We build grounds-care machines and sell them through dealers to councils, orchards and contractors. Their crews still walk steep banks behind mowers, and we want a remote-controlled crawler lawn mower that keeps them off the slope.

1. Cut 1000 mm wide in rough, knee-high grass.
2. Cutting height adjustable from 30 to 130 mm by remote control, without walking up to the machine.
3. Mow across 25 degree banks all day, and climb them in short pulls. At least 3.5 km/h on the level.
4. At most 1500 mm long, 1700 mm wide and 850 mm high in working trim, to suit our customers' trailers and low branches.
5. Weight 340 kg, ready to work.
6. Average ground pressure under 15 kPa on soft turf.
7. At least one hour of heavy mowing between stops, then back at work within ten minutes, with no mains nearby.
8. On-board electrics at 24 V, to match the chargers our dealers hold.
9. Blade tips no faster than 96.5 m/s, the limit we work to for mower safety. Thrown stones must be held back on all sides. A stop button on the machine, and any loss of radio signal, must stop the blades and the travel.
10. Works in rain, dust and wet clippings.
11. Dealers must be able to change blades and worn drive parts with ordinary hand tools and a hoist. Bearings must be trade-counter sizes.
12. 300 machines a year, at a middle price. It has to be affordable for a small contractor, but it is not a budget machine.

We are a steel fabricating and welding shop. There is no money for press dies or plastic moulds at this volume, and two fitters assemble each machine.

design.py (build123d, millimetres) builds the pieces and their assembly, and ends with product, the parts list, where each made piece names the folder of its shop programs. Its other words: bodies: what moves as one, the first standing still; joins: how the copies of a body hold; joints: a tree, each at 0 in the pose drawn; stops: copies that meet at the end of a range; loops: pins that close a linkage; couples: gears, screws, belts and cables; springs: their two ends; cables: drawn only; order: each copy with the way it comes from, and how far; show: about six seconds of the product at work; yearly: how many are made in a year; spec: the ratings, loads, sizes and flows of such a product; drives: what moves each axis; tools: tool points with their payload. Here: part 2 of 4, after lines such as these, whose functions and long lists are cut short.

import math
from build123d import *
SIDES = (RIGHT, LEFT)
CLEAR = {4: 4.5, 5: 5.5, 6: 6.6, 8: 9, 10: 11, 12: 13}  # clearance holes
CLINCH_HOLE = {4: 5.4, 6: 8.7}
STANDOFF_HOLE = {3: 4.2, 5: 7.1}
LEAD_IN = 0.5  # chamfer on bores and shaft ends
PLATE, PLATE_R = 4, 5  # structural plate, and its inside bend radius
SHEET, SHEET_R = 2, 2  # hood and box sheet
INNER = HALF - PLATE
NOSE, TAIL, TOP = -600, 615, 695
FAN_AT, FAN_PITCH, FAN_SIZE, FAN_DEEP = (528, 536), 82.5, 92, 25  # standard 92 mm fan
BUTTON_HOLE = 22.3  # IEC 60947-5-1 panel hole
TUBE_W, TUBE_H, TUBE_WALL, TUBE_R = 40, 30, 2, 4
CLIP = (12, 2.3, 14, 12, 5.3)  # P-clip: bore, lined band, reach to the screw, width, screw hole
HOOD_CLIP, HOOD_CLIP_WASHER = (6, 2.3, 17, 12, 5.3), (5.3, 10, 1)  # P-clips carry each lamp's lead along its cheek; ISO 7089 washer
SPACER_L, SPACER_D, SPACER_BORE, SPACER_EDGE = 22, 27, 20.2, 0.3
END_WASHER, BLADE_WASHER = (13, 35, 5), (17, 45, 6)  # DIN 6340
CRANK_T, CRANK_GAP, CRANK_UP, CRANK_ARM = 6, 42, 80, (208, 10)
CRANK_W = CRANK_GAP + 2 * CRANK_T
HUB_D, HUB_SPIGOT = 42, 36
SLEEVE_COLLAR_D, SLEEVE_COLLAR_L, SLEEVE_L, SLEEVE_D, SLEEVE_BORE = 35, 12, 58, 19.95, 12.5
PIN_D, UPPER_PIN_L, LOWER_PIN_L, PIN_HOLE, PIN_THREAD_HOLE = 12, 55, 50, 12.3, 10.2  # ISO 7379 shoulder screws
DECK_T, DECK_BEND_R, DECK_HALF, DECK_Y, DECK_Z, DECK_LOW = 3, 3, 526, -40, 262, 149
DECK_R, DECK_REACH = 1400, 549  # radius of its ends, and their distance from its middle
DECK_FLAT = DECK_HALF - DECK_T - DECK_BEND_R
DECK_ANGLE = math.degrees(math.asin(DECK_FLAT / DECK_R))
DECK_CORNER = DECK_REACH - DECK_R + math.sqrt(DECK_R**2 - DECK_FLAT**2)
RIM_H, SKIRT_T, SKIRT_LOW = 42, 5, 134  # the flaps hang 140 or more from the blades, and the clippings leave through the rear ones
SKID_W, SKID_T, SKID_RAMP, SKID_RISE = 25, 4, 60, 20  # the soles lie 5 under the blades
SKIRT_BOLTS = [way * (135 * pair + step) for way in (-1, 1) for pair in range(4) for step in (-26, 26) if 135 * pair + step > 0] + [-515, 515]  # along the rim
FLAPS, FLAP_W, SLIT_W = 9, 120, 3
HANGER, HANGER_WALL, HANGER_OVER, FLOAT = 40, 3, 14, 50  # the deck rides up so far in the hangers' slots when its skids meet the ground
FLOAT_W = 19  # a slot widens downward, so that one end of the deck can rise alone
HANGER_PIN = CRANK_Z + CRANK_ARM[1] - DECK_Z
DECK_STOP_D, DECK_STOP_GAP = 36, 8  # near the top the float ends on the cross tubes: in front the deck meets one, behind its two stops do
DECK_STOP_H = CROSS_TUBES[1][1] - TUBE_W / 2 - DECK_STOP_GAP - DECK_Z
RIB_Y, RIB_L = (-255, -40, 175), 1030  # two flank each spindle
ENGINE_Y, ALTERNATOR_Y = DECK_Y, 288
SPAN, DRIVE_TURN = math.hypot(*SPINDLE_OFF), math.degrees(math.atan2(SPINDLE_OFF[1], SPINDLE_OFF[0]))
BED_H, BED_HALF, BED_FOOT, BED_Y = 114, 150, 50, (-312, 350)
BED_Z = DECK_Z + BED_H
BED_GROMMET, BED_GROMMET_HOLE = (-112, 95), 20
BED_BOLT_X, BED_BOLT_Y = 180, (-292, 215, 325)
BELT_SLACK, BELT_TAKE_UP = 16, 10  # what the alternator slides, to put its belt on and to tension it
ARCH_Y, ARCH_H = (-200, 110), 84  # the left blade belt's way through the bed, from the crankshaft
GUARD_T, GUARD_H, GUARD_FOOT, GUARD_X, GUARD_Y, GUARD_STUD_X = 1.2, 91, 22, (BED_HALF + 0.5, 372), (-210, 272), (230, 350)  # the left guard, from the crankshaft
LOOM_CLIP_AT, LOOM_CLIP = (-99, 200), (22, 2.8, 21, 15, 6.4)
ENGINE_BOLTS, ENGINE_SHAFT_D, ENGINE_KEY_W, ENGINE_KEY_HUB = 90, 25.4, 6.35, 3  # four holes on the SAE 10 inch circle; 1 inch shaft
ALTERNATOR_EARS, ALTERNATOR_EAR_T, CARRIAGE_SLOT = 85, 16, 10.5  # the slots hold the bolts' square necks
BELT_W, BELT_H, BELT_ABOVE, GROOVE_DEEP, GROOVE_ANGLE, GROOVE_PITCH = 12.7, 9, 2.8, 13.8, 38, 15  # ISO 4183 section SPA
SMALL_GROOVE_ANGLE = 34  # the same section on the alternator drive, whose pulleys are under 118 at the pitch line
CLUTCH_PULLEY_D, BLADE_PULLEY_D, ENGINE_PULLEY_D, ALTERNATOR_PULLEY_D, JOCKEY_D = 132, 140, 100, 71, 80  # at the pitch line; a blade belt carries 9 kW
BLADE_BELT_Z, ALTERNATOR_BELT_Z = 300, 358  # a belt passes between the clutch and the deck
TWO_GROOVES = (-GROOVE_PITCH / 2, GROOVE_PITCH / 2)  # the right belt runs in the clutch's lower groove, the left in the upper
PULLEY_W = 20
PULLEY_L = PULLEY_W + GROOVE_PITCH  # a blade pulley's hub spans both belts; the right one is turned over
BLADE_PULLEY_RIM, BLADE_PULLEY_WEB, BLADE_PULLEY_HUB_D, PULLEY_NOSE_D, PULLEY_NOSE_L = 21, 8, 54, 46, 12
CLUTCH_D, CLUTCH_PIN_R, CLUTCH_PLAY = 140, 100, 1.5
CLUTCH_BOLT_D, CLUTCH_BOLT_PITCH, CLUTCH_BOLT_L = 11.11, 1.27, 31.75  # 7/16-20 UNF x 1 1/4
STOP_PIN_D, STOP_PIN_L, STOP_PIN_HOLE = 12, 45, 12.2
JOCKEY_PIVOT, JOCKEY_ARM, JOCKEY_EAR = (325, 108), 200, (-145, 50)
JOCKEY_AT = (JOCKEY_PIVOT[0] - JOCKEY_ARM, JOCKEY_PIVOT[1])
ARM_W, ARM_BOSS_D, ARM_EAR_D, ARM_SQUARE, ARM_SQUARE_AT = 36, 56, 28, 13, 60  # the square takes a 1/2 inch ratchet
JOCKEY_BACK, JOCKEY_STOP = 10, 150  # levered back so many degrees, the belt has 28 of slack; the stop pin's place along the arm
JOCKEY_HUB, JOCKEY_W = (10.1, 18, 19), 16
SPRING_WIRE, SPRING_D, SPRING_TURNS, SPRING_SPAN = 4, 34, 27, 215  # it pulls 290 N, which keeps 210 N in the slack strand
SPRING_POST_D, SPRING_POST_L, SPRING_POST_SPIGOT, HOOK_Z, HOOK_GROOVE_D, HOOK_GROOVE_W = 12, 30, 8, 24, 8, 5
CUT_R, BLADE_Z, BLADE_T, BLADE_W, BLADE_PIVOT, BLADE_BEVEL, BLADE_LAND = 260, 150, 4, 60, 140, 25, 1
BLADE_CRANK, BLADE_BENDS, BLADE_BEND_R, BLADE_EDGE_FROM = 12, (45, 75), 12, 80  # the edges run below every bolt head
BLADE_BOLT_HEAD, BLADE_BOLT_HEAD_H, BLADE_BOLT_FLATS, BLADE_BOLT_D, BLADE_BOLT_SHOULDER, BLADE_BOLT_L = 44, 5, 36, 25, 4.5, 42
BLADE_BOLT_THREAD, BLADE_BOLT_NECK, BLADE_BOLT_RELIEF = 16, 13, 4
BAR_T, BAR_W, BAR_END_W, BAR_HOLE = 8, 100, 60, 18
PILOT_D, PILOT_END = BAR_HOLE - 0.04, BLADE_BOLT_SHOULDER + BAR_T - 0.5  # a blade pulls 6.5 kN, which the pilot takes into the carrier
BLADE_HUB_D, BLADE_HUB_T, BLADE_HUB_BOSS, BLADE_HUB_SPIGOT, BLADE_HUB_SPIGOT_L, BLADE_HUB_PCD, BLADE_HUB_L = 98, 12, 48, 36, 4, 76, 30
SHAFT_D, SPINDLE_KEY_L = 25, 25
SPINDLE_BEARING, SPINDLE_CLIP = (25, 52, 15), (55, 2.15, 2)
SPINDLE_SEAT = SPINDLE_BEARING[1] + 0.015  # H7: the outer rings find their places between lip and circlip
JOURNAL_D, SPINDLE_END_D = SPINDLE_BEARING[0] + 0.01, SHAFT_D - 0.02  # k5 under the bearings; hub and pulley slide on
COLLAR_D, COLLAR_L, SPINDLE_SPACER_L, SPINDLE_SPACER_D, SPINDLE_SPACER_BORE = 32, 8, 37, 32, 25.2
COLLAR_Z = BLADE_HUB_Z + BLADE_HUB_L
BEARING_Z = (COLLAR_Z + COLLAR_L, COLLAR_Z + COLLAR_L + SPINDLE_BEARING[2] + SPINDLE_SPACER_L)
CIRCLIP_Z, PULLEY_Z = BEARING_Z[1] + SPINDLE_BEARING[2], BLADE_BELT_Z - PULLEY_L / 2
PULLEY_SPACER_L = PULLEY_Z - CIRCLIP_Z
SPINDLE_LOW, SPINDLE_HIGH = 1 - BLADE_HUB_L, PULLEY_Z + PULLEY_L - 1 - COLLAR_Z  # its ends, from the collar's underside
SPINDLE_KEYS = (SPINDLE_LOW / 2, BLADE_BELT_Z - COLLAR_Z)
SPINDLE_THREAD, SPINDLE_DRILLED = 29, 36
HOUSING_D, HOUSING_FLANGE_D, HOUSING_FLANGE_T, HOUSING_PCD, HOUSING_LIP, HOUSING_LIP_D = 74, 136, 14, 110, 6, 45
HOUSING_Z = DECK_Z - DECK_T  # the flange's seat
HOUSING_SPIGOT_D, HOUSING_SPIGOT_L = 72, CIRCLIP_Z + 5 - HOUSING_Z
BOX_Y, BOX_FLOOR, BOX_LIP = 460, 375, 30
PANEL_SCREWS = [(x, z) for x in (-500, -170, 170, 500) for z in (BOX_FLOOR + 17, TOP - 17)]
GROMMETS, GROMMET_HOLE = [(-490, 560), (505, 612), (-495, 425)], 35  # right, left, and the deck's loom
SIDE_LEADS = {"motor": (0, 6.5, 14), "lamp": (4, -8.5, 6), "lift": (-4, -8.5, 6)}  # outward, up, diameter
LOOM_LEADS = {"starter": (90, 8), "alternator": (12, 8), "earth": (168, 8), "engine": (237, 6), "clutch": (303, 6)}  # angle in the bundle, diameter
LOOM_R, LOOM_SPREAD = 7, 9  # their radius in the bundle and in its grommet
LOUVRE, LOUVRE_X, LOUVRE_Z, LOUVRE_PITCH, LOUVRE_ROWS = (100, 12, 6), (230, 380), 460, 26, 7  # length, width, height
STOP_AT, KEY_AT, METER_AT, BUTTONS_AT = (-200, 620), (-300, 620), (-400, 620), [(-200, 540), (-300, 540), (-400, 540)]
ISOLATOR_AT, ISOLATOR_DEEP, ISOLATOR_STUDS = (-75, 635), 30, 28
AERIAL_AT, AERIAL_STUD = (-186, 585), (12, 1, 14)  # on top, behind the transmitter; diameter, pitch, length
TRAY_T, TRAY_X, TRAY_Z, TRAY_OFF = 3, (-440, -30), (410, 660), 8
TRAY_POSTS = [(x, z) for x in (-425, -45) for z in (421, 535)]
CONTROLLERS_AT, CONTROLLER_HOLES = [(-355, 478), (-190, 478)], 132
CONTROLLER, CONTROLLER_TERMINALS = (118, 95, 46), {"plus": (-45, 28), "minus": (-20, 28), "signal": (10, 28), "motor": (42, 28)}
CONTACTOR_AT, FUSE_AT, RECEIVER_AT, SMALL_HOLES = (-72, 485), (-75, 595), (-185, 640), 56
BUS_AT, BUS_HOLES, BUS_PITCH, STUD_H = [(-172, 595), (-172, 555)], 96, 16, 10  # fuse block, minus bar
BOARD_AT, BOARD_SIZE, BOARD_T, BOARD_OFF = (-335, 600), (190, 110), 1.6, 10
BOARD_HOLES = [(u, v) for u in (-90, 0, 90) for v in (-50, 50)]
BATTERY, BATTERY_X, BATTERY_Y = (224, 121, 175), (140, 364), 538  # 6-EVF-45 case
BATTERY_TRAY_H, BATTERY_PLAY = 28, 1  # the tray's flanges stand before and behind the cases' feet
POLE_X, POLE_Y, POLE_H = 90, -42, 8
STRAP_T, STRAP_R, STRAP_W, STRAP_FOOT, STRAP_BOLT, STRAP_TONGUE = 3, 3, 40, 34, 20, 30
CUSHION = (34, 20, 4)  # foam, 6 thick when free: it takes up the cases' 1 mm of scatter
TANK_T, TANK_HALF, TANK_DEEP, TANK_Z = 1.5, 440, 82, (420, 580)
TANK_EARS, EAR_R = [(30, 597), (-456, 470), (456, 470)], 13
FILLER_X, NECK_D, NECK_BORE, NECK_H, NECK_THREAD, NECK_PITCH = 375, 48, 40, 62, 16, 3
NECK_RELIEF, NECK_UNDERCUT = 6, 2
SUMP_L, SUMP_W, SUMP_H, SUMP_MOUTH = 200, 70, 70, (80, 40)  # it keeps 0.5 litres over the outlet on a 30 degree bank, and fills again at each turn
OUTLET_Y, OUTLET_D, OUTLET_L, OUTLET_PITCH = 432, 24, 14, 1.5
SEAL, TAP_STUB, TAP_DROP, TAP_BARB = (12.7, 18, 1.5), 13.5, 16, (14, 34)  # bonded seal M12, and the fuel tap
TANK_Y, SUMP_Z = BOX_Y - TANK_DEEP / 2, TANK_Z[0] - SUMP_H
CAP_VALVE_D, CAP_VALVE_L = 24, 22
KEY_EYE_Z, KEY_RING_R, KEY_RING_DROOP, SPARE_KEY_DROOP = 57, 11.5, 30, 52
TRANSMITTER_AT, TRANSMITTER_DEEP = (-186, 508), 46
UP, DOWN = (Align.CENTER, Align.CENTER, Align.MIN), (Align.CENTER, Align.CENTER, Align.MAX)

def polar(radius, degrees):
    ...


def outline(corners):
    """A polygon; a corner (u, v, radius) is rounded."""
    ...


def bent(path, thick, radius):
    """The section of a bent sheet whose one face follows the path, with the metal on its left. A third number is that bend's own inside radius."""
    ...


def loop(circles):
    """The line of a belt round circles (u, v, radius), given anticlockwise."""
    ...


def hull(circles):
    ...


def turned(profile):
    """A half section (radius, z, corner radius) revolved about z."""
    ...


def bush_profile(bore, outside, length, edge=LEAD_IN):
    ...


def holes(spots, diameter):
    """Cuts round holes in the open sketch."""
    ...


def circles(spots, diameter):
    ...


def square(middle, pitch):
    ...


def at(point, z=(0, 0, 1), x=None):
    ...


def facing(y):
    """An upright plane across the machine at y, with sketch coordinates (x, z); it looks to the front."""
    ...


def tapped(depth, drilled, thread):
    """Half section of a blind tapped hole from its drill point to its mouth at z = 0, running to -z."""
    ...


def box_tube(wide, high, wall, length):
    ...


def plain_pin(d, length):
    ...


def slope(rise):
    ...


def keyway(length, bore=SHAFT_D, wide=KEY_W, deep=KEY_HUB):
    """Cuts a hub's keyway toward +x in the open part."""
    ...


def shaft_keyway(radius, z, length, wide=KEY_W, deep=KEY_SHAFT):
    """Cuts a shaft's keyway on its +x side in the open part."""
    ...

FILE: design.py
# ---------------------------------------------------------------- deck: its origin is the middle of its top

def on_drive(side, along, across):
    """(x, y) from the crankshaft, of a place along and across the line to that side's spindle."""
    return polar(side * math.hypot(along, across), DRIVE_TURN + math.degrees(math.atan2(across, along)))


SPRING_EAR = (JOCKEY_PIVOT[0] + JOCKEY_EAR[0], JOCKEY_PIVOT[1] + JOCKEY_EAR[1])
SPRING_ANCHOR = (SPRING_EAR[0], SPRING_EAR[1] + SPRING_SPAN)
JOCKEY_STOP_AT = tuple(Vector(*JOCKEY_PIVOT) - Vector(JOCKEY_STOP, (ARM_W + STOP_PIN_D) / 2).rotate(Axis.Z, JOCKEY_BACK))[:2]
GUARD_STUDS = [(x, y + way * GUARD_FOOT / 2) for x in GUARD_STUD_X for y, way in zip(GUARD_Y, (-1, 1))]
SKID_LINE = [(-DECK_CORNER, SKID_RISE), (SKID_RAMP - DECK_CORNER, 0), (DECK_CORNER - SKID_RAMP, 0), (DECK_CORNER, SKID_RISE)]


def make_deck():
    deep = DECK_Z - DECK_LOW
    with BuildPart() as deck:
        with BuildSketch(Plane.XZ):
            add(bent([(DECK_HALF, -deep), (DECK_HALF, 0), (-DECK_HALF, 0), (-DECK_HALF, -deep)], DECK_T, DECK_BEND_R))
        extrude(amount=DECK_CORNER, both=True)
        with BuildSketch(Plane.YZ):  # the sides follow the skids
            add(outline([(y, z - deep, 2 * SKID_T if z == 0 else 0) for y, z in SKID_LINE] + [(DECK_CORNER, 0), (-DECK_CORNER, 0)]))
        extrude(amount=DECK_HALF, both=True, mode=Mode.INTERSECT)
        with BuildSketch():
            for way in (-1, 1):
                with BuildLine():
                    end = ThreePointArc((-DECK_FLAT, way * DECK_CORNER), (0, way * DECK_REACH), (DECK_FLAT, way * DECK_CORNER))
                    Line(end @ 1, end @ 0)
                make_face()
        extrude(amount=-DECK_T)
        for spot, d in ((JOCKEY_PIVOT, CLEAR[12]), (SPRING_ANCHOR, SPRING_POST_SPIGOT + 0.3), (JOCKEY_STOP_AT, STOP_PIN_HOLE)):
            with Locations(*[on_drive(side, *spot) for side in SIDES]):
                Hole(d / 2)
        with Locations(*[on_drive(side, SPAN, 0) for side in SIDES]):
            Hole(HOUSING_SPIGOT_D / 2 + 0.25)
            with PolarLocations(HOUSING_PCD / 2, 4, start_angle=45):
                Hole(CLEAR[10] / 2)
        with Locations(*[(side * BED_BOLT_X, y - DECK_Y) for side in SIDES for y in BED_BOLT_Y]):
            Hole(CLEAR[10] / 2)
        with Locations(*[(side * x, side * y) for side in SIDES for x, y in GUARD_STUDS]):
            Hole(3)  # clinch studs M6
    return deck.part


def rim_layer(depth, thick, high, slit=False):
    """One layer of the deck's end, depth outside the plate's edge; about the centre of its curve, bulging toward +x."""
    with BuildPart() as layer:
        with BuildSketch(Plane.XZ.rotated((0, 0, -DECK_ANGLE))), Locations((DECK_R + depth, 0)):
            Rectangle(thick, high, align=(Align.MIN, Align.MAX))
        revolve(axis=Axis.Z, revolution_arc=2 * DECK_ANGLE)
        with Locations(*[Rot(0, 0, math.degrees(s / DECK_R)) * at((DECK_R + depth, 0, -RIM_H / 2), (1, 0, 0)) for s in SKIRT_BOLTS]):
            Cylinder(CLEAR[8] / 2, 4 * thick, mode=Mode.SUBTRACT)
        if slit:
            with Locations(*[Rot(0, 0, math.degrees((k - FLAPS / 2) * FLAP_W / DECK_R)) * Pos(DECK_R + depth, 0, -RIM_H - 6) for k in range(1, FLAPS)]):
                Box(4 * thick, SLIT_W, high, align=DOWN, mode=Mode.SUBTRACT)
    return layer.part


def make_deck_rim():
    return rim_layer(0, DECK_T, RIM_H)


def make_skid():
    """Its top is z = 0, under the deck's side."""
    with BuildPart() as skid:
        with BuildSketch(Plane.YZ):
            add(bent(SKID_LINE[::-1], SKID_T, 2 * SKID_T))
        extrude(amount=SKID_W / 2, both=True)
    return skid.part


def make_skirt():
    return rim_layer(DECK_T, SKIRT_T, DECK_Z - SKIRT_LOW, slit=True)


def make_skirt_strip():
    return rim_layer(DECK_T + SKIRT_T, DECK_T, RIM_H)


def make_deck_rib():
    return box_tube(TUBE_W, TUBE_H, TUBE_WALL, RIB_L)


def make_hanger():
    with BuildPart() as hanger:
        add(box_tube(HANGER, HANGER, HANGER_WALL, HANGER_PIN + HANGER_OVER))
        with BuildSketch(Plane.YZ):
            add(hull([(0, HANGER_PIN - FLOAT, FLOAT_W / 2), (0, HANGER_PIN, PIN_HOLE / 2)]))
        extrude(amount=HANGER / 2, both=True, mode=Mode.SUBTRACT)
    return hanger.part


def make_deck_stop():
    """Welded on the deck, under the second cross tube"""
    return plain_pin(DECK_STOP_D, DECK_STOP_H)


def make_engine_bed():
    """A top hat that carries engine and alternator; its turned-down ends guard the belts"""
    foot, guard = BED_HALF + BED_FOOT, BED_HALF - PLATE - PLATE_R - 5
    slide, middle = BELT_SLACK + BELT_TAKE_UP, (BELT_SLACK - BELT_TAKE_UP) / 2
    with BuildPart() as bed:
        with BuildSketch(facing(BED_Y[1])):
            add(bent([(foot, PLATE), (BED_HALF, PLATE), (BED_HALF, BED_H), (-BED_HALF, BED_H), (-BED_HALF, PLATE), (-foot, PLATE)], PLATE, PLATE_R))
        extrude(amount=BED_Y[1] - BED_Y[0])
        with BuildSketch(Plane.YZ):
            add(bent([(BED_Y[1] + 14, 4), (BED_Y[1] + 14, BED_H), (BED_Y[0] - 14, BED_H), (BED_Y[0] - 14, 4)], PLATE, PLATE_R))
        extrude(amount=guard, both=True)
        with BuildSketch():
            with Locations((0, ENGINE_Y)):
                Circle(32.3)
                with GridLocations(2 * ENGINE_BOLTS, 2 * ENGINE_BOLTS, 2, 2):
                    Circle(CLEAR[10] / 2)
            with Locations((0, ALTERNATOR_Y - middle)):
                SlotCenterToCenter(slide, 82, rotation=90)
                with GridLocations(2 * ALTERNATOR_EARS, 0, 2, 1):
                    RectangleRounded(CARRIAGE_SLOT, slide + CARRIAGE_SLOT, 0.5)
            circles([(side * BED_BOLT_X, y) for side in SIDES for y in BED_BOLT_Y], CLEAR[10])
            circles([(0, ENGINE_Y + CLUTCH_PIN_R)], STOP_PIN_HOLE)
            circles([BED_GROMMET], BED_GROMMET_HOLE)
            circles([LOOM_CLIP_AT], CLINCH_HOLE[6])
        extrude(amount=BED_H, mode=Mode.SUBTRACT)
        for side in SIDES:
            with BuildSketch(Plane.YZ), Locations((ENGINE_Y + side * sum(ARCH_Y) / 2, 0)):
                RectangleRounded(ARCH_Y[1] - ARCH_Y[0], 2 * ARCH_H, 20)
            extrude(amount=side * foot, mode=Mode.SUBTRACT)
    return bed.part


def make_belt_guard():
    """A hat over one side's pulley, jockey and spring; it straddles the bed's foot"""
    (inner, outer), (front, rear), t, r = GUARD_X, GUARD_Y, GUARD_T, 1.5
    with BuildPart() as guard:
        with BuildSketch(Plane.YZ.offset(inner)):
            add(bent([(rear + GUARD_FOOT, t), (rear, t), (rear, GUARD_H), (front, GUARD_H), (front, t), (front - GUARD_FOOT, t)], t, r))
        extrude(amount=outer - inner)
        with BuildSketch(facing(rear - 4)):
            add(bent([(outer + 5, 2), (outer + 5, GUARD_H), (outer, GUARD_H)], t, r))
        extrude(amount=rear - front - 8)
        with BuildSketch(Plane.XZ):
            RectangleRounded(2 * (BED_HALF + BED_FOOT + 5), 24, 3)
        extrude(amount=DECK_REACH, both=True, mode=Mode.SUBTRACT)
        with Locations(*[(x, y, t) for x, y in GUARD_STUDS]):
            Hole(4, t)
    return guard.part


def make_stop_pin():
    """Holds the clutch's arm, or ends a jockey's way back"""
    return plain_pin(STOP_PIN_D, STOP_PIN_L)


def make_jockey_arm():
    """Swings about the origin, on a crank hub"""
    with BuildPart() as arm:
        with BuildSketch():
            with Locations((-JOCKEY_ARM / 2, 0)):
                SlotCenterToCenter(JOCKEY_ARM, ARM_W)
            add(hull([(-JOCKEY_ARM / 2, 0, ARM_EAR_D / 2), (*JOCKEY_EAR, ARM_EAR_D / 2), (-JOCKEY_ARM, 0, ARM_EAR_D / 2)]))
            Circle(ARM_BOSS_D / 2)
            holes([(0, 0)], HUB_SPIGOT + 0.3)
            holes([(-JOCKEY_ARM, 0)], CLEAR[10])
            holes([JOCKEY_EAR], SPRING_POST_SPIGOT + 0.3)
            with Locations((-ARM_SQUARE_AT, 0)):
                RectangleRounded(ARM_SQUARE, ARM_SQUARE, 0.5, mode=Mode.SUBTRACT)
        extrude(amount=CRANK_T)
    return arm.part


def make_spring_post():
    """Its shoulder is z = 0"""
    r, spigot, root, low, high, e = SPRING_POST_D / 2, SPRING_POST_SPIGOT / 2, HOOK_GROOVE_D / 2, HOOK_Z - HOOK_GROOVE_W / 2, HOOK_Z + HOOK_GROOVE_W / 2, LEAD_IN
    return turned([(0, -DECK_T), (spigot - e, -DECK_T), (spigot, e - DECK_T), (spigot, 0), (r, 0), (r, low), (root, low), (root, high), (r, high), (r, SPRING_POST_L - e), (r - e, SPRING_POST_L), (0, SPRING_POST_L)])


ARM_Z = DECK_Z + END_WASHER[2] + (SLEEVE_L - CRANK_W) / 2
HOOKS = [Vector(SPRING_EAR[0], SPRING_EAR[1] - (HOOK_GROOVE_D + SPRING_WIRE) / 2, ARM_Z + CRANK_T + HOOK_Z),
         Vector(SPRING_ANCHOR[0], SPRING_ANCHOR[1] + (HOOK_GROOVE_D + SPRING_WIRE) / 2, DECK_Z + HOOK_Z)]
SPRING_L = (HOOKS[1] - HOOKS[0]).length


def make_jockey_spring():
    """Along z, from the wire of one hook to that of the other; its coils are drawn as a tube"""
    r = (SPRING_D - SPRING_WIRE) / 2
    with BuildPart() as spring:
        with Locations((0, 0, SPRING_L / 2)):
            Cylinder(SPRING_D / 2, SPRING_L - 4 * r)
            Hole(SPRING_D / 2 - SPRING_WIRE)
        for end, way in ((0, 1), (SPRING_L, -1)):
            with BuildLine(Plane.XZ) as hook:
                leg = Line((way * r, end + way * (2 * r + SPRING_WIRE)), (way * r, end + way * r))
                ThreePointArc(leg @ 1, (0, end), (-way * r, end + way * r))
            with BuildSketch(Plane.XY.offset(end + way * (2 * r + SPRING_WIRE))), Locations((way * r, 0)):
                Circle(SPRING_WIRE / 2 - 0.02)
            sweep(path=hook.line)
    return spring.part


# ---------------------------------------------------------------- cutter

HOUSING_LOW = BEARING_Z[0] - HOUSING_LIP - HOUSING_Z
JOURNAL_END = CIRCLIP_Z - COLLAR_Z


def make_spindle_housing():
    """Hangs under the deck, with its flange's seat on z = 0."""
    barrel, flange, seat, lip, e = HOUSING_D / 2, HOUSING_FLANGE_D / 2, SPINDLE_SEAT / 2, HOUSING_LIP_D / 2, LEAD_IN
    stop, clip, (groove, wide, _), top, spigot = BEARING_Z[0] - HOUSING_Z, CIRCLIP_Z - HOUSING_Z, SPINDLE_CLIP, HOUSING_SPIGOT_L, HOUSING_SPIGOT_D / 2
    with BuildPart() as housing:
        add(turned([(lip, HOUSING_LOW), (barrel - slope(-HOUSING_FLANGE_T - HOUSING_LOW), HOUSING_LOW), (barrel, -HOUSING_FLANGE_T, 6), (flange, -HOUSING_FLANGE_T), (flange, -e), (flange - e, 0), (spigot, 0), (spigot, top - e), (spigot - e, top),
                    (seat + e, top), (seat, top - e), (seat, clip + wide), (groove / 2, clip + wide), (groove / 2, clip), (seat, clip), (seat, stop), (lip, stop)]))
        with PolarLocations(HOUSING_PCD / 2, 4, start_angle=45):
            Hole(5)  # tapped M10
    return housing.part


def make_spindle():
    """The collar's underside is z = 0."""
    r, journal, collar, e, hole = SPINDLE_END_D / 2, JOURNAL_D / 2, COLLAR_D / 2, LEAD_IN, tapped(SPINDLE_THREAD, SPINDLE_DRILLED, 12)
    with BuildPart() as spindle:
        add(turned([(a, SPINDLE_LOW - z) for a, z in hole] + [(r - e, SPINDLE_LOW), (r, SPINDLE_LOW + e), (r, 0), (collar, 0), (collar, COLLAR_L), (journal, COLLAR_L),
                    (journal, JOURNAL_END - 2), (r, JOURNAL_END), (r, SPINDLE_HIGH - e), (r - e, SPINDLE_HIGH)] + [(a, SPINDLE_HIGH + z) for a, z in hole[::-1]]))
        for z in SPINDLE_KEYS:
            shaft_keyway(SHAFT_D / 2, z, SPINDLE_KEY_L)
    return spindle.part


def make_spindle_spacer():
    return turned(bush_profile(SPINDLE_SPACER_BORE, SPINDLE_SPACER_D, SPINDLE_SPACER_L, SPACER_EDGE))


def make_pulley_spacer():
    return turned(bush_profile(SPINDLE_SPACER_BORE, SPINDLE_SPACER_D, PULLEY_SPACER_L, SPACER_EDGE))


def grooves(pitch_d, heights, angle=GROOVE_ANGLE):
    """The rim's outline over V-grooves at those heights, rising."""
    top = pitch_d / 2 + BELT_ABOVE
    low = BELT_W / 2 - GROOVE_DEEP * math.tan(math.radians(angle / 2))
    return [point for z in heights for point in ((top, z - BELT_W / 2), (top - GROOVE_DEEP, z - low), (top - GROOVE_DEEP, z + low), (top, z + BELT_W / 2))]


PULLEY_LOW = PULLEY_W / 2 - PULLEY_L


def pulley_half(hub_end):
    """The cast pulley's face from the hub's end to the inside of the rim."""
    hub, inside, web, rim = BLADE_PULLEY_HUB_D / 2, BLADE_PULLEY_D / 2 + BELT_ABOVE - BLADE_PULLEY_RIM, BLADE_PULLEY_WEB / 2, PULLEY_W / 2
    return [(hub - slope(hub_end - web), hub_end, 0), (hub, web, 4), (inside, web, 3), (inside + slope(rim - web), rim, 2)]


def make_blade_pulley():
    """Its groove lies on z = 0."""
    r, rim, top, nose, e = SHAFT_D / 2, PULLEY_W / 2, BLADE_PULLEY_D / 2 + BELT_ABOVE, PULLEY_NOSE_D / 2, LEAD_IN
    shoulder = -PULLEY_LOW - PULLEY_NOSE_L
    with BuildPart() as pulley:
        add(turned([(r, PULLEY_LOW + e), (r + e, PULLEY_LOW), (nose, PULLEY_LOW), (nose, -shoulder)] + [(a, -z, f) for a, z, f in pulley_half(shoulder)]
                   + [(top, -rim)] + grooves(BLADE_PULLEY_D, [0]) + [(top, rim)] + pulley_half(rim)[::-1] + [(r + e, rim), (r, rim - e)]))
        keyway(2 * PULLEY_L)
    return pulley.part


def make_engine_pulley():
    r, half, top, e = ENGINE_SHAFT_D / 2, PULLEY_W / 2, ENGINE_PULLEY_D / 2 + BELT_ABOVE, LEAD_IN
    with BuildPart() as pulley:
        add(turned([(r, -half), (top, -half)] + grooves(ENGINE_PULLEY_D, [0], SMALL_GROOVE_ANGLE) + [(top, half), (r + e, half), (r, half - e)]))
        keyway(PULLEY_W, ENGINE_SHAFT_D, ENGINE_KEY_W, ENGINE_KEY_HUB)
    return pulley.part


def make_blade_hub():
    """Its spigot's end is z = 0."""
    r, spigot, flange, boss, top, e = SHAFT_D / 2, BLADE_HUB_SPIGOT / 2, BLADE_HUB_D / 2, BLADE_HUB_BOSS / 2, BLADE_HUB_SPIGOT_L + BLADE_HUB_T, LEAD_IN
    with BuildPart() as hub:
        add(turned([(r, 0), (spigot - e, 0), (spigot, e), (spigot, BLADE_HUB_SPIGOT_L), (flange, BLADE_HUB_SPIGOT_L), (flange, top), (boss, top), (boss, BLADE_HUB_L - e), (boss - e, BLADE_HUB_L), (r + e, BLADE_HUB_L), (r, BLADE_HUB_L - e)]))
        keyway(2 * BLADE_HUB_L)
        with PolarLocations(BLADE_HUB_PCD / 2, 4, start_angle=45):
            Cylinder(5, top, align=UP, mode=Mode.SUBTRACT)  # tapped M10
    return hub.part


def make_blade_carrier():
    with BuildPart() as bar:
        with BuildSketch():
            add(hull([(-BLADE_PIVOT, 0, BAR_END_W / 2), (0, 0, BAR_W / 2), (BLADE_PIVOT, 0, BAR_END_W / 2), (0, 0, BAR_W / 2)]))
            holes([(0, 0)], BLADE_HUB_SPIGOT + 0.3)
            holes([polar(BLADE_HUB_PCD / 2, 45 + 90 * k) for k in range(4)], CLEAR[10])
            holes([(-BLADE_PIVOT, 0), (BLADE_PIVOT, 0)], BAR_HOLE)
        extrude(amount=BAR_T)
    return bar.part


def make_blade():
    """Swings about the z axis, and cuts on z = 0, toward -y."""
    half, run = BLADE_W / 2, (BLADE_T - BLADE_LAND) / math.tan(math.radians(BLADE_BEVEL))
    tip = math.sqrt(CUT_R**2 - half**2) - BLADE_PIVOT
    with BuildPart() as blade:
        with BuildSketch(Plane.XZ):
            add(bent([(-half, BLADE_CRANK), (BLADE_BENDS[0], BLADE_CRANK), (BLADE_BENDS[1], 0), (tip, 0)], BLADE_T, BLADE_BEND_R))
        extrude(amount=half, both=True)
        with BuildSketch():
            add(outline([(-half, -half, 20), (tip, -half, 2), (tip, half, 2), (-half, half, 20)]))
            holes([(0, 0)], BLADE_BOLT_D + 0.4)
        extrude(amount=BLADE_CRANK + BLADE_T, mode=Mode.INTERSECT)
        with BuildSketch(Plane.YZ.offset(BLADE_EDGE_FROM)):
            Polygon((-half, BLADE_LAND), (run - half, BLADE_T), (-half, BLADE_T), align=None)
        extrude(amount=tip, mode=Mode.SUBTRACT)
    return blade.part


def make_blade_bolt():
    """A shoulder bolt with a low head and a pilot, threaded M16; the thread's relief lies in the washer."""
    head, r, pilot, low, neck, e = BLADE_BOLT_HEAD / 2, BLADE_BOLT_D / 2, PILOT_D / 2, -BLADE_BOLT_HEAD_H, PILOT_END + BLADE_BOLT_RELIEF, SPACER_EDGE
    major, minor = BLADE_BOLT_THREAD / 2, BLADE_BOLT_NECK / 2
    with BuildPart() as bolt:
        add(turned([(0, low), (head, low), (head, 0), (r, 0), (r, BLADE_BOLT_SHOULDER - e), (r - e, BLADE_BOLT_SHOULDER), (pilot, BLADE_BOLT_SHOULDER), (pilot, PILOT_END - e), (pilot - e, PILOT_END),
                    (minor, PILOT_END), (minor, neck), (major, neck), (major, BLADE_BOLT_L - major + minor), (minor, BLADE_BOLT_L), (0, BLADE_BOLT_L)]))
        Box(BLADE_BOLT_HEAD, BLADE_BOLT_FLATS, 2 * BLADE_BOLT_L, mode=Mode.INTERSECT)
    return bolt.part


def v_belt(*pulleys, angle=GROOVE_ANGLE):
    """Round pulleys (u, v, pitch diameter), given anticlockwise from the driver on the origin; the others lie toward +x."""
    low = BELT_W / 2 - BELT_H * math.tan(math.radians(angle / 2))
    with BuildPart() as belt:
        with BuildSketch(Plane(origin=(-pulleys[0][2] / 2, 0, 0), x_dir=(-1, 0, 0), z_dir=(0, -1, 0))):
            Polygon((BELT_ABOVE, -BELT_W / 2), (BELT_ABOVE, BELT_W / 2), (BELT_ABOVE - BELT_H, low), (BELT_ABOVE - BELT_H, -low), align=None)
        sweep(path=loop([(u, v, d / 2) for u, v, d in pulleys]))
    return belt.part


def make_blade_belt():
    return v_belt((0, 0, CLUTCH_PULLEY_D), (SPAN, 0, BLADE_PULLEY_D), (*JOCKEY_AT, JOCKEY_D))


def make_alternator_belt():
    return v_belt((0, 0, ENGINE_PULLEY_D), (ALTERNATOR_Y - ENGINE_Y, 0, ALTERNATOR_PULLEY_D), angle=SMALL_GROOVE_ANGLE)


def make_jockey_pulley():
    """Its groove lies on z = 0."""
    bore, top, half = JOCKEY_HUB[1] / 2 + 0.05, JOCKEY_D / 2 + BELT_ABOVE, JOCKEY_W / 2
    return turned([(bore, 1 - half), (20, 1 - half), (22, -3), (top - 18, -3), (top - 2, -half), (top, -half)] + grooves(JOCKEY_D, [0]) + [(top, half), (top - 2, half), (top - 18, 3), (22, 3), (20, half - 1), (bore, half - 1)])


# ---------------------------------------------------------------- engine, clutch and alternator, each about its shaft in its mounting face

ENGINE_SHOULDER = ALTERNATOR_BELT_Z + PULLEY_W / 2 - BED_Z
CLUTCH_TOP, CLUTCH_LOW = ENGINE_SHOULDER - PULLEY_W, PULLEY_Z - BED_Z + 14
ARMATURE_Z, ARMATURE_T, COIL_TOP = PULLEY_Z + PULLEY_L + 1 - BED_Z, 12, CLUTCH_TOP - 2
ENGINE_KEY_L, ENGINE_KEY_Z = 60, ENGINE_SHOULDER - 32
ENGINE_TOP, RING_R = 250, 140
TAIL_PIPE = [(-180, -160, 100), (-285, -160, 100), (-285, -20, 100), (-285, -20, 175), (-295, -14, 205)]

def make_engine_block():
    with BuildPart() as block:
        add(turned([(0, -6), (32, -6), (32, 0), (146, 0), (146, 34), (132, 44), (132, 140), (0, 140)]))  # sump and crankcase
        with BuildSketch(facing(-110)), Locations((0, 78)):  # barrel and head
            RectangleRounded(120, 104, 20)
        extrude(amount=190)
        for k in range(9):
            with BuildSketch(facing(-150 - 16 * k)), Locations((0, 76)):
                RectangleRounded(156, 124, 14)
            extrude(amount=5)
        with BuildSketch(facing(-300)), Locations((0, 78)):  # valve cover
            RectangleRounded(104, 88, 16)
        extrude(amount=34, taper=8)
        with Locations((-150, 55, 40)):  # starter
            Cylinder(36, 100, align=UP)
        with Locations(at((60, -215, 80), (1, 0, 0))):  # carburettor
            Cylinder(26, 70, align=UP)
        with Locations((150, 40, 60)):  # fuel pump and filter
            Cylinder(28, 50, align=UP)
        with Locations((0, 0, -6)):
            Cylinder(17.55, 146, align=UP, mode=Mode.SUBTRACT)
        with GridLocations(2 * ENGINE_BOLTS, 2 * ENGINE_BOLTS, 2, 2):
            Cylinder(5, 32, align=UP, mode=Mode.SUBTRACT)
    return block.part


def make_engine_shroud():
    with BuildPart() as shroud:
        for z, fan, wide, front in ((140, 172, 78, -262), (196, 170, 72, -255), (226, 163, 56, -215), (ENGINE_TOP, 148, 30, -135)):
            with BuildSketch(Plane.XY.offset(z)):
                add(hull([(0, 0, fan), (-wide, front, 45), (wide, front, 45)]))
        loft()
        with Locations((0, 0, 140)):
            Cylinder(RING_R - 18, ENGINE_TOP - 146, align=UP, mode=Mode.SUBTRACT)  # room for flywheel and fan
        with BuildSketch(Plane.XY.offset(ENGINE_TOP)):  # fan screen
            for inner in (26, 50, 74, 98):
                with PolarLocations(0, 16):
                    add(outline([polar(inner, -8), polar(inner + 20, -9), polar(inner + 20, 9), polar(inner, 8)]))
        extrude(amount=-6, mode=Mode.SUBTRACT)
    return shroud.part


def make_fan_ring():
    return turned([(RING_R - 18, ENGINE_TOP), (RING_R, ENGINE_TOP), (RING_R - 3, ENGINE_TOP + 13, 4), (RING_R - 18, ENGINE_TOP + 13, 3)])


def make_air_cleaner():
    with BuildPart() as cleaner:
        with Locations((175, -235, 30)):
            Box(90, 190, 106, align=UP)
        fillet(cleaner.edges(), 16)
        with Locations((180, -260, 136)):
            Cylinder(20, 14, align=UP)  # the lid's knob
    return cleaner.part


def make_silencer():
    with BuildPart() as silencer:
        with Locations(at((-160, -330, 72), (0, 1, 0))):
            add(turned([(0, 0), (54, 0, 14), (54, 200, 14), (0, 200)]))
        with Locations(at((-60, -224.5, 78), (-1, 0, 0))):
            Cylinder(5, 20, align=UP)
        with Locations(at((-78, -224.5, 78), (-1, 0, 0))):  # header
            Cylinder(18, 40, align=UP)
        with BuildLine() as pipe:  # the tail pipe rises behind the hood, and blows up and outward through the open bay
            FilletPolyline(*TAIL_PIPE, radius=40)
        with BuildSketch(Plane(origin=TAIL_PIPE[0], z_dir=pipe.line % 0)):
            Circle(16)
            Circle(14.5, mode=Mode.SUBTRACT)
        sweep(path=pipe.line)
        with Locations(at(TAIL_PIPE[-1], tuple(pipe.line % 1), (0, 1, 0))):  # spark arrester
            add(turned([(15, -6), (22, 0), (22, 36, 3), (15, 36), (15, 34.5), (20.5, 34.5), (20.5, 2), (15, -3)]))
    return silencer.part


def make_crankshaft():
    r, end = ENGINE_SHAFT_D / 2, CLUTCH_LOW + 1
    with BuildPart() as shaft:
        add(turned([(0, end + 35), (CLUTCH_BOLT_D / 2, end + 35), (CLUTCH_BOLT_D / 2, end), (r - LEAD_IN, end), (r, end + LEAD_IN), (r, ENGINE_SHOULDER), (17.5, ENGINE_SHOULDER), (17.5, 140.2), (30, 140.2), (30, 150), (100, 150), (100, 200), (0, 200)]))
        with Locations((0, 0, 200)), PolarLocations(75, 16):  # fan on the flywheel
            Box(50, 3, 34, align=UP)
        shaft_keyway(r, ENGINE_KEY_Z, ENGINE_KEY_L, ENGINE_KEY_W, 3.6)
    return shaft.part


def make_clutch_rotor():
    """Hub, armature with its brake, and pulley, drawn engaged as one"""
    r, top, rim, belt = ENGINE_SHAFT_D / 2, CLUTCH_PULLEY_D / 2 + BELT_ABOVE, CLUTCH_D / 2, BLADE_BELT_Z - BED_Z
    low, face = PULLEY_Z - BED_Z, ARMATURE_Z + ARMATURE_T
    with BuildPart() as rotor:
        add(turned([(r, CLUTCH_LOW), (48, CLUTCH_LOW), (48, low), (top, low)] + grooves(CLUTCH_PULLEY_D, [belt + z for z in TWO_GROOVES]) + [(top, ARMATURE_Z), (rim, ARMATURE_Z), (rim, face), (22, face),
                    (22, COIL_TOP + 0.1), (25, COIL_TOP + 0.1), (25, CLUTCH_TOP), (r, CLUTCH_TOP)]))
        keyway(200, ENGINE_SHAFT_D, ENGINE_KEY_W, ENGINE_KEY_HUB)
    return rotor.part


def make_clutch_coil():
    """The field coil rides on its own bearing; its forked arm floats on a pin, toward +x."""
    low = ARMATURE_Z + ARMATURE_T + 0.3
    with BuildPart() as coil:
        with Locations((0, 0, low)):
            add(turned(bush_profile(44.1, CLUTCH_D, COIL_TOP - low)))
        with BuildSketch(Plane.XY.offset(low + 8)):
            add(outline([(60, -22), (CLUTCH_PIN_R + 16, -16, 4), (CLUTCH_PIN_R + 16, 16, 4), (60, 22)]))
            with Locations((CLUTCH_PIN_R + 10, 0)):
                SlotCenterToCenter(24, STOP_PIN_D + CLUTCH_PLAY, mode=Mode.SUBTRACT)
        extrude(amount=4)
    return coil.part


def make_alternator():
    with BuildPart() as case:
        add(turned([(8.55, 0), (65, 0), (65, 105, 10), (48, 112), (48, 132, 6), (0, 132), (0, 100), (45.5, 100), (45.5, 20), (8.55, 20)]))
        with BuildSketch():
            SlotCenterToCenter(2 * ALTERNATOR_EARS, 32)
            holes([(side * ALTERNATOR_EARS, 0) for side in SIDES], CLEAR[10])
            holes([(0, 0)], 17.1)
        extrude(amount=ALTERNATOR_EAR_T)
        with Locations((0, 0, 40)), PolarLocations(65, 20):  # air slots
            Box(8, 8, 45, align=UP, mode=Mode.SUBTRACT)
    return case.part


def make_alternator_rotor():
    top, belt, half = ALTERNATOR_PULLEY_D / 2 + BELT_ABOVE, ALTERNATOR_BELT_Z - BED_Z, PULLEY_W / 2
    return turned([(0, belt - half), (top, belt - half)] + grooves(ALTERNATOR_PULLEY_D, [belt], SMALL_GROOVE_ANGLE) + [(top, belt + half), (8.5, belt + half), (8.5, 20.2), (45, 20.2), (45, 99.8), (0, 99.8)])


# ---------------------------------------------------------------- rear box and tank

PANEL_Y = TAIL - SHEET
STRAP_X = (BATTERY_X[0] - BATTERY[0] / 2 - STRAP_T - CUSHION[2], BATTERY_X[1] + BATTERY[0] / 2 + STRAP_T + CUSHION[2])
STRAP_BOLTS = [(STRAP_X[0] - STRAP_BOLT, BATTERY_Y), (STRAP_X[1] + STRAP_BOLT, BATTERY_Y)]
TRAY_SCREWS = [(x + way * CONTROLLER_HOLES / 2, z) for x, z in CONTROLLERS_AT for way in (-1, 1)] + [(CONTACTOR_AT[0], CONTACTOR_AT[1] + way * SMALL_HOLES / 2) for way in (-1, 1)]
TRAY_SCREWS += [(x + way * SMALL_HOLES / 2, z) for x, z in (FUSE_AT, RECEIVER_AT) for way in (-1, 1)] + [(x + way * BUS_HOLES / 2, z) for x, z in BUS_AT for way in (-1, 1)]
BOARD_POSTS = [(BOARD_AT[0] - u, BOARD_AT[1] + v) for u, v in BOARD_HOLES]


def make_rear_box():
    with BuildPart() as box:
        with BuildSketch(Plane.YZ):
            add(bent([(PANEL_Y, TOP - BOX_LIP), (PANEL_Y, TOP), (BOX_Y, TOP), (BOX_Y, BOX_FLOOR), (PANEL_Y, BOX_FLOOR), (PANEL_Y, BOX_FLOOR + BOX_LIP)], SHEET, SHEET_R))
        extrude(amount=INNER, both=True)
        with BuildSketch(facing(BOX_Y)):
            circles(GROMMETS, GROMMET_HOLE)
            circles(TANK_EARS, CLEAR[8])
            circles(TRAY_POSTS, STANDOFF_HOLE[5])
        extrude(amount=-SHEET, mode=Mode.SUBTRACT)
        with BuildSketch(facing(PANEL_Y)):
            circles(PANEL_SCREWS, CLINCH_HOLE[6])
        extrude(amount=SHEET, mode=Mode.SUBTRACT)
        with BuildSketch(Plane.XY.offset(BOX_FLOOR)):
            circles(STRAP_BOLTS, CLEAR[6])
        extrude(amount=SHEET, mode=Mode.SUBTRACT)
        with Locations((*AERIAL_AT, TOP)):
            Hole(AERIAL_STUD[0] / 2 + 0.25, SHEET)
    return box.part


PANEL_X, PANEL_Z = INNER - 1, (BOX_FLOOR + 2, TOP - 2)
LOUVRES = [(x, LOUVRE_Z + row * LOUVRE_PITCH) for x in LOUVRE_X for row in range(LOUVRE_ROWS)]


def make_rear_panel():
    """Flat, with its outside up; u is the machine's -x and v its z. The louvres open downward"""
    long, wide, high = LOUVRE
    seen = lambda spots: [(-x, z) for x, z in spots]
    with BuildPart() as scoop:
        with BuildSketch(Plane.XZ.offset(wide / 2)):
            Polygon((-long / 2, 0), (long / 2, 0), (long / 2 - high, high), (high - long / 2, high), align=None)
        extrude(amount=-wide)
        with BuildSketch(Plane.YZ):
            Polygon((-wide / 2, 0), (wide / 2, 0), (-wide / 2, high), align=None)
        extrude(amount=long, both=True, mode=Mode.INTERSECT)
    with BuildPart() as panel:
        with BuildSketch():
            with Locations((0, sum(PANEL_Z) / 2)):
                Rectangle(2 * PANEL_X, PANEL_Z[1] - PANEL_Z[0])
            holes(seen(PANEL_SCREWS), CLEAR[6])
            holes(seen([STOP_AT, KEY_AT, METER_AT, *BUTTONS_AT, ISOLATOR_AT]), BUTTON_HOLE)
        extrude(amount=SHEET)
        with Locations(*[(u, v, SHEET) for u, v in seen(LOUVRES)]):
            add(scoop.part)
        with Locations(*seen(LOUVRES)):
            add(scoop.part, mode=Mode.SUBTRACT)
    return panel.part


def make_electronics_plate():
    with BuildPart() as plate:
        with BuildSketch(Plane.XZ):
            add(outline([(TRAY_X[0], TRAY_Z[0], 6), (TRAY_X[1], TRAY_Z[0], 6), (TRAY_X[1], TRAY_Z[1], 6), (TRAY_X[0], TRAY_Z[1], 6)]))
            holes(TRAY_POSTS, CLEAR[5])
            holes(TRAY_SCREWS, CLINCH_HOLE[4])
            holes(BOARD_POSTS, STANDOFF_HOLE[3])
        extrude(amount=TRAY_T)
    return plate.part


def make_battery_tray():
    """A channel under both batteries, open at its ends; the strap's bolts hold it to the floor."""
    (a, b), side = STRAP_X, BATTERY[1] / 2 + BATTERY_PLAY + SHEET
    with BuildPart() as tray:
        with BuildSketch(Plane.YZ.offset(a - STRAP_FOOT)):
            add(bent([(-side, BATTERY_TRAY_H), (-side, 0), (side, 0), (side, BATTERY_TRAY_H)], SHEET, SHEET_R))
        extrude(amount=b - a + 2 * STRAP_FOOT)
        with Locations(*[(x, 0, SHEET) for x, y in STRAP_BOLTS]):
            Hole(CLEAR[6] / 2, SHEET)
    return tray.part


def make_battery_strap():
    """A hat over both batteries, with a tongue turned down before and behind each."""
    (a, b), top, side = STRAP_X, BATTERY[2] + CUSHION[2] + STRAP_T, BATTERY[1] / 2 + CUSHION[2] + STRAP_T
    with BuildPart() as strap:
        with BuildSketch(Plane.XZ):
            add(bent([(b + STRAP_FOOT, STRAP_T), (b, STRAP_T), (b, top), (a, top), (a, STRAP_T), (a - STRAP_FOOT, STRAP_T)], STRAP_T, STRAP_R))
        extrude(amount=STRAP_W / 2, both=True)
        for x in BATTERY_X:
            with BuildSketch(Plane.YZ.offset(x)):
                add(bent([(side, top - STRAP_TONGUE), (side, top), (-side, top), (-side, top - STRAP_TONGUE)], STRAP_T, STRAP_R))
            extrude(amount=STRAP_W / 2, both=True)
        with Locations(*[(x, 0, STRAP_T) for x, y in STRAP_BOLTS]):
            Hole(CLINCH_HOLE[6] / 2, STRAP_T)
    return strap.part


def make_control_board():
    with BuildPart() as board:
        with BuildSketch():
            Rectangle(*BOARD_SIZE)
            holes(BOARD_HOLES, 3.2)
        extrude(amount=BOARD_T)
    return board.part


def make_tank_front():
    """Top and front of the tank."""
    with BuildPart() as half:
        with BuildSketch(Plane.YZ):
            add(bent([(BOX_Y - TANK_T, TANK_Z[1]), (BOX_Y - TANK_DEEP, TANK_Z[1]), (BOX_Y - TANK_DEEP, TANK_Z[0] + TANK_T)], TANK_T, SHEET_R))
        extrude(amount=TANK_HALF, both=True)
        with Locations((FILLER_X, TANK_Y, TANK_Z[1])):
            Hole(NECK_BORE / 2, TANK_T)
    return half.part


def make_tank_back():
    """Bottom and back of the tank, with its three ears."""
    with BuildPart() as half:
        with BuildSketch(Plane.YZ):
            add(bent([(BOX_Y - TANK_DEEP, TANK_Z[0]), (BOX_Y, TANK_Z[0]), (BOX_Y, TANK_Z[1])], TANK_T, SHEET_R))
        extrude(amount=TANK_HALF, both=True)
        with BuildSketch(facing(BOX_Y)):
            for x, z in TANK_EARS:
                SlotCenterPoint((x, z - 30) if z > TANK_Z[1] else (x - math.copysign(30, x), z), (x, z), 2 * EAR_R)
            holes(TANK_EARS, CLEAR[8])
        extrude(amount=TANK_T)
        with BuildSketch(Plane.XY.offset(TANK_Z[0])), Locations((0, TANK_Y)):
            SlotOverall(*SUMP_MOUTH)
        extrude(amount=TANK_T, mode=Mode.SUBTRACT)
    return half.part


def make_tank_end():
    (y0, y1), (z0, z1) = (TANK_T - TANK_DEEP / 2, TANK_DEEP / 2 - TANK_T), (TANK_T, TANK_Z[1] - TANK_Z[0] - TANK_T)
    with BuildPart() as end:
        with BuildSketch(Plane.YZ):
            add(outline([(y0, z0), (y1, z0, SHEET_R), (y1, z1), (y0, z1, SHEET_R)]))
        extrude(amount=TANK_T / 2, both=True)
    return end.part


def make_sump():
    """A trough under the middle of the tank; its underside is z = 0"""
    half = SUMP_W / 2
    with BuildPart() as sump:
        with BuildSketch(Plane.YZ):
            add(bent([(-half, SUMP_H), (-half, 0), (half, 0), (half, SUMP_H)], TANK_T, SHEET_R))
        extrude(amount=SUMP_L / 2, both=True)
        with Locations((0, OUTLET_Y - TANK_Y, TANK_T)):
            Hole(6, TANK_T)
    return sump.part


def make_sump_end():
    half = SUMP_W / 2 - TANK_T
    with BuildPart() as end:
        with BuildSketch(Plane.YZ):
            add(outline([(-half, TANK_T, SHEET_R), (half, TANK_T, SHEET_R), (half, SUMP_H), (-half, SUMP_H)]))
        extrude(amount=TANK_T / 2, both=True)
    return end.part


def make_filler_neck():
    """Threaded M48 x 3 for the cap."""
    r, root, bore, run = NECK_D / 2, NECK_D / 2 - NECK_UNDERCUT, NECK_BORE / 2, NECK_H - NECK_THREAD
    return turned([(bore, 0), (r, 0), (r, run - NECK_RELIEF), (root, run - NECK_RELIEF), (root, run), (r, run), (r, NECK_H - NECK_UNDERCUT), (root, NECK_H), (bore, NECK_H)])


def make_outlet_boss():
    r = OUTLET_D / 2
    return turned([(6, 0), (r, 0), (r, OUTLET_L - LEAD_IN), (r - LEAD_IN, OUTLET_L), (6, OUTLET_L)])  # tapped M12 x 1.5


def make_fuel_cap():
    """It seals on the neck's rim at z = 0. One valve lets air in, and a ball shuts it when petrol reaches it; a sprung one lets vapour out."""
    with BuildPart() as cap:
        add(turned([(NECK_D / 2, -NECK_THREAD), (36, -NECK_THREAD), (36, 10, 6), (14, 14), (14, 24, 2), (0, 24), (0, 0), (NECK_D / 2, 0)]))
        with Locations((0, 0, -NECK_THREAD)), PolarLocations(35, 10):
            Cylinder(4, 20, align=UP)  # grip
        Cylinder(CAP_VALVE_D / 2, CAP_VALVE_L, align=DOWN)
        with BuildSketch(Plane.YZ):  # its key
            add(outline([(-4, 24), (4, 24), (4, 30), (13, 34, 3), (13, 66, 8), (-13, 66, 8), (-13, 34, 3), (-4, 30)]))
            holes([(0, KEY_EYE_Z)], 9)
        extrude(amount=3, both=True)
    return cap.part


def make_key_ring():
    """Its two turns are drawn as one"""
    with BuildPart() as ring:
        Torus(KEY_RING_R, 1)
    return ring.part


def make_spare_key_bow():
    """The spare key hangs by the origin, along x."""
    with BuildPart() as bow:
        with BuildSketch():
            add(outline([(-6, -13, 8), (24, -13, 3), (24, 13, 3), (-6, 13, 8)]))
            holes([(0, 0)], 8)
        extrude(amount=1.5, both=True)
    return bow.part


def make_spare_key():
    with BuildPart() as blade:
        with BuildSketch():
            add(outline([(24, -4.5), (64, -4.5), (69, 0), (64, 4.5), (24, 4.5)]))
        extrude(amount=1, both=True)
    return blade.part


def make_fuel_tap():
    """Screwed in along -z, with its shoulder on z = 0; the barb points to +y. Its swivel and strainer are left out"""
    root, tip = TAP_BARB
    with BuildPart() as tap:
        add(hexagon(19, 5))
        add(turned([(0, -TAP_STUB), (6, -TAP_STUB), (6, TAP_DROP), (0, TAP_DROP)]))
        with Locations(at((1, 0, TAP_DROP), (1, 0, 0))):
            Cylinder(10, 20)
        with Locations(at((0, 0, TAP_DROP), (0, 1, 0))):
            add(turned([(0, 0), (5.5, 0), (5.5, root), (3, root), (3, tip - 6), (3.5, tip - 6), (3, tip), (0, tip)]))
        with Locations(at((-7, 0, TAP_DROP), (1, 0, 0))):
            Cylinder(6.05, 18, align=UP, mode=Mode.SUBTRACT)
        tap_passage()
    return tap.part


def tap_passage():
    """Cuts the way from the tank to the barb in the open part."""
    with Locations((0, 0, TAP_DROP + 2)):
        Cylinder(2, TAP_DROP + TAP_STUB + 2, align=DOWN, mode=Mode.SUBTRACT)
    with Locations(at((0, 0, TAP_DROP), (0, 1, 0))):
        Cylinder(1.9, TAP_BARB[1], align=UP, mode=Mode.SUBTRACT)


def make_tap_lever():
    """Open when it lies along the hose, shut when it points down."""
    with BuildPart() as lever:
        with Locations(at((-6.9, 0, TAP_DROP), (1, 0, 0))):
            Cylinder(6, 18, align=UP)
        with BuildSketch(Plane.YZ.offset(11.1)):
            add(hull([(0, TAP_DROP, 9), (26, TAP_DROP, 4)]))
        extrude(amount=4)
        tap_passage()
    return lever.part


# ---------------------------------------------------------------- bought electrics, each standing on z = 0

def make_battery():
    with BuildPart() as battery:
        Box(*BATTERY, align=UP)
        fillet(battery.edges().filter_by(Axis.Z), 6)
        fillet(battery.edges().filter_by(Plane.XY), 3)
        with Locations((-POLE_X, POLE_Y, BATTERY[2]), (POLE_X, POLE_Y, BATTERY[2])):
            Cylinder(8, POLE_H, align=UP)
    return battery.part


def footed(long, wide, high, screws, studs=()):
    """A unit with a 3 mm foot that takes two M4 screws, and its terminal studs."""
    with BuildPart() as unit:
        with BuildSketch():
            RectangleRounded(screws + 12, wide, 3)
            holes([(-screws / 2, 0), (screws / 2, 0)], CLEAR[4])
        extrude(amount=3)
        Box(long, wide, high, align=UP)
        for u, v in studs:
            with Locations((u, v, high)):
                Cylinder(4, STUD_H, align=UP)
    return unit.part


def make_motor_controller():
    with BuildPart() as controller:
        add(footed(*CONTROLLER, CONTROLLER_HOLES, [CONTROLLER_TERMINALS[pole] for pole in ("plus", "minus")]))
        with Locations((0, -15, CONTROLLER[2])), GridLocations(0, 10, 1, 6):  # fins
            Box(CONTROLLER[0], 6, 12, align=DOWN, mode=Mode.SUBTRACT)
    return controller.part


def make_contactor():
    return footed(42, 44, 56, SMALL_HOLES, [(0, -13), (0, 13)])


def make_main_fuse():
    return footed(44, 30, 22, SMALL_HOLES, [(-15, 0), (15, 0)])


def make_bus_bar():
    return footed(84, 22, 22, BUS_HOLES, [(k * BUS_PITCH, 0) for k in range(-2, 3)])


def make_fuse_block():
    """Two studs stand on its bar; each of the other three has a fuse between it and the bar."""
    with BuildPart() as block:
        add(make_bus_bar())
        with Locations((BUS_PITCH, 20)):
            Box(3 * BUS_PITCH + 4, 20, 16, align=UP)
            with GridLocations(BUS_PITCH, 0, 3, 1):
                Box(12, 18, 24, align=UP)
    return block.part


def make_isolator():
    """It goes in from behind the panel, whose outside is z = 0."""
    with BuildPart() as switch:
        add(turned([(0, -ISOLATOR_DEEP), (25, -ISOLATOR_DEEP, 3), (25, -SHEET), (11, -SHEET), (11, 14), (8, 14), (8, 30), (0, 30)]))
        with Locations((0, 0, -ISOLATOR_DEEP)), GridLocations(ISOLATOR_STUDS, 0, 2, 1):
            Cylinder(4, STUD_H, align=DOWN)
        with BuildSketch(Plane.XZ):  # its key
            add(outline([(-9, 22, 2), (9, 22, 2), (9, 42, 4), (-9, 42, 4)]))
        extrude(amount=3, both=True)
    return switch.part


def make_aerial():
    d, _, length = AERIAL_STUD
    return turned([(0, -length), (d / 2, -length), (d / 2, 0), (15, 0), (15, 8, 2), (9, 14), (8, 62, 5), (0, 62)])


def make_receiver():
    return footed(44, 26, 15, SMALL_HOLES)


def make_fan():
    with BuildPart() as fan:
        with BuildSketch():
            RectangleRounded(FAN_SIZE, FAN_SIZE, 5)
            holes([(0, 0)], 88)
            holes(square((0, 0), FAN_PITCH), 4.3)
        extrude(amount=FAN_DEEP)
        Cylinder(18.5, FAN_DEEP - 2, align=UP)
        with PolarLocations(31, 4):
            Box(28, 4, 3, align=UP)
        with Locations((0, 0, 14)), PolarLocations(29, 7):
            Box(26, 24, 1.5, rotation=(35, 0, 0))
    return fan.part


def panel_unit(head, deep):
    """A unit for a 22 mm hole: its head's half section, and a barrel threaded M22 x 1.5."""
    return turned([(0, -deep), (10, -deep), (10, -16), (11, -16), (11, 0)] + head)


def make_stop_button():
    return panel_unit([(15, 0), (15, 11), (9, 11), (9, 20), (20, 20), (20, 33, 4), (10, 39, 20), (0, 39)], 47)


def make_push_button():
    return panel_unit([(14, 0), (14, 3), (12, 5), (9, 5), (9, 7, 1), (0, 7)], 38)


def make_key_switch():
    with BuildPart() as switch:
        add(panel_unit([(15, 0), (15, 9, 2), (0, 9)], 45))
        with BuildSketch(Plane.YZ):
            add(outline([(-4, 9), (4, 9), (4, 16), (11, 20, 3), (11, 40, 6), (-11, 40, 6), (-11, 20, 3), (-4, 16)]))
        extrude(amount=1.2, both=True)
    return switch.part


def make_voltmeter():
    with BuildPart() as meter:
        add(panel_unit([(0, 0)], 40))
        Box(52, 32, 10, align=UP)
        with Locations((0, 0, 10)):
            Box(44, 22, 1, align=DOWN, mode=Mode.SUBTRACT)
    return meter.part


def make_charging_socket():
    with BuildPart() as socket:
        add(panel_unit([(0, 0)], 32))
        with BuildSketch():  # spring lid
            RectangleRounded(52, 34, 8)
        extrude(amount=14, taper=8)
    return socket.part


def make_panel_nut():
    return hexagon(27, 5, 22)


def grommet(hole, outside, panel, leads):
    """It is pierced for each lead (u, v, diameter), and grips and seals it."""
    with BuildPart() as part:
        add(turned([(0, -panel - 2.2), (outside / 2, -panel - 2.2, 1), (outside / 2, -panel), (hole / 2, -panel), (hole / 2, 0), (outside / 2, 0), (outside / 2, 2.2, 1), (0, 2.2)]))
        for u, v, d in leads:
            with Locations((u, v)):
                Hole(d / 2)
    return part.part


def make_box_grommet():
    return grommet(GROMMET_HOLE, 38, SHEET, SIDE_LEADS.values())


def make_loom_grommet():
    return grommet(GROMMET_HOLE, 38, SHEET, [(*polar(LOOM_SPREAD, angle), d) for angle, d in LOOM_LEADS.values()])


def make_bed_grommet():
    return grommet(BED_GROMMET_HOLE, 24, PLATE, [(0, 0, 6)])


def p_clip(bore, band, reach, wide, hole):
    """A lined P-clip on its screw hole, band and lining as one; the cables run along y"""
    r = bore / 2 + band
    with BuildPart() as clip:
        with BuildSketch(Plane.XZ):
            with Locations((reach, r)):
                Circle(r)
            with Locations((-wide / 2, 0)):
                Rectangle(reach + wide / 2, 2, align=(Align.MIN, Align.MIN))
            holes([(reach, r)], bore)
        extrude(amount=wide / 2, both=True)
        Hole(hole / 2)
    return clip.part


def make_cable_clip():
    return p_clip(*CLIP)


def make_hood_clip():
    return p_clip(*HOOD_CLIP)


def make_loom_clip():
    return p_clip(*LOOM_CLIP)


def make_cushion():
    with BuildPart() as cushion:
        Box(*CUSHION, align=UP)
    return cushion.part


# The transmitter stands on its feet; its face is z = 0, and y is up
GIMBALS, GIMBAL_D = [(-62, 116), (62, 116)], 62


def make_transmitter():
    half = [(58, 12), (62, 0, 2), (84, 0, 3), (86, 14), (100, 22, 10), (104, 160, 20), (84, 180, 14), (44, 190, 10), (32, 202, 6)]
    with BuildPart() as case:
        with BuildSketch():
            add(outline(half + [(-u, v, *r) for u, v, *r in half[::-1]]))
        extrude(amount=-TRANSMITTER_DEEP)
        with BuildSketch():  # raised stick panel
            add(outline([(-70, 68, 6), (70, 68, 6), (98, 84, 8), (99, 158, 16), (60, 180, 10), (-60, 180, 10), (-99, 158, 16), (-98, 84, 8)]))
            holes(GIMBALS, GIMBAL_D)
        extrude(amount=5)
        with Locations(*[at((side * 90, 168, -22), (side * 0.3, 1, 0), (1, -side * 0.3, 0)) for side in SIDES]):  # shoulder switches
            Cylinder(2.5, 32, align=UP)
        with Locations(*[(side * u, v, 5) for side in SIDES for u, v in ((52, 166), (74, 158))]):  # face switches
            Cylinder(5, 3, align=UP)
            Cylinder(2, 16, align=UP)
        with BuildSketch(Plane.XY.offset(-TRANSMITTER_DEEP)):  # carrying handle
            add(bent([(62, 150), (62, 198), (-62, 198), (-62, 150)], 9, 8))
        extrude(amount=-10)
    return case.part


def make_gimbal():
    r = GIMBAL_D / 2
    return turned([(0, 0), (r, 0), (r, 8), (r - 5, 8), (r - 8, 3), (16, 3), (10, 11), (3, 13), (3, 26), (5, 26), (5, 38), (0, 38)])
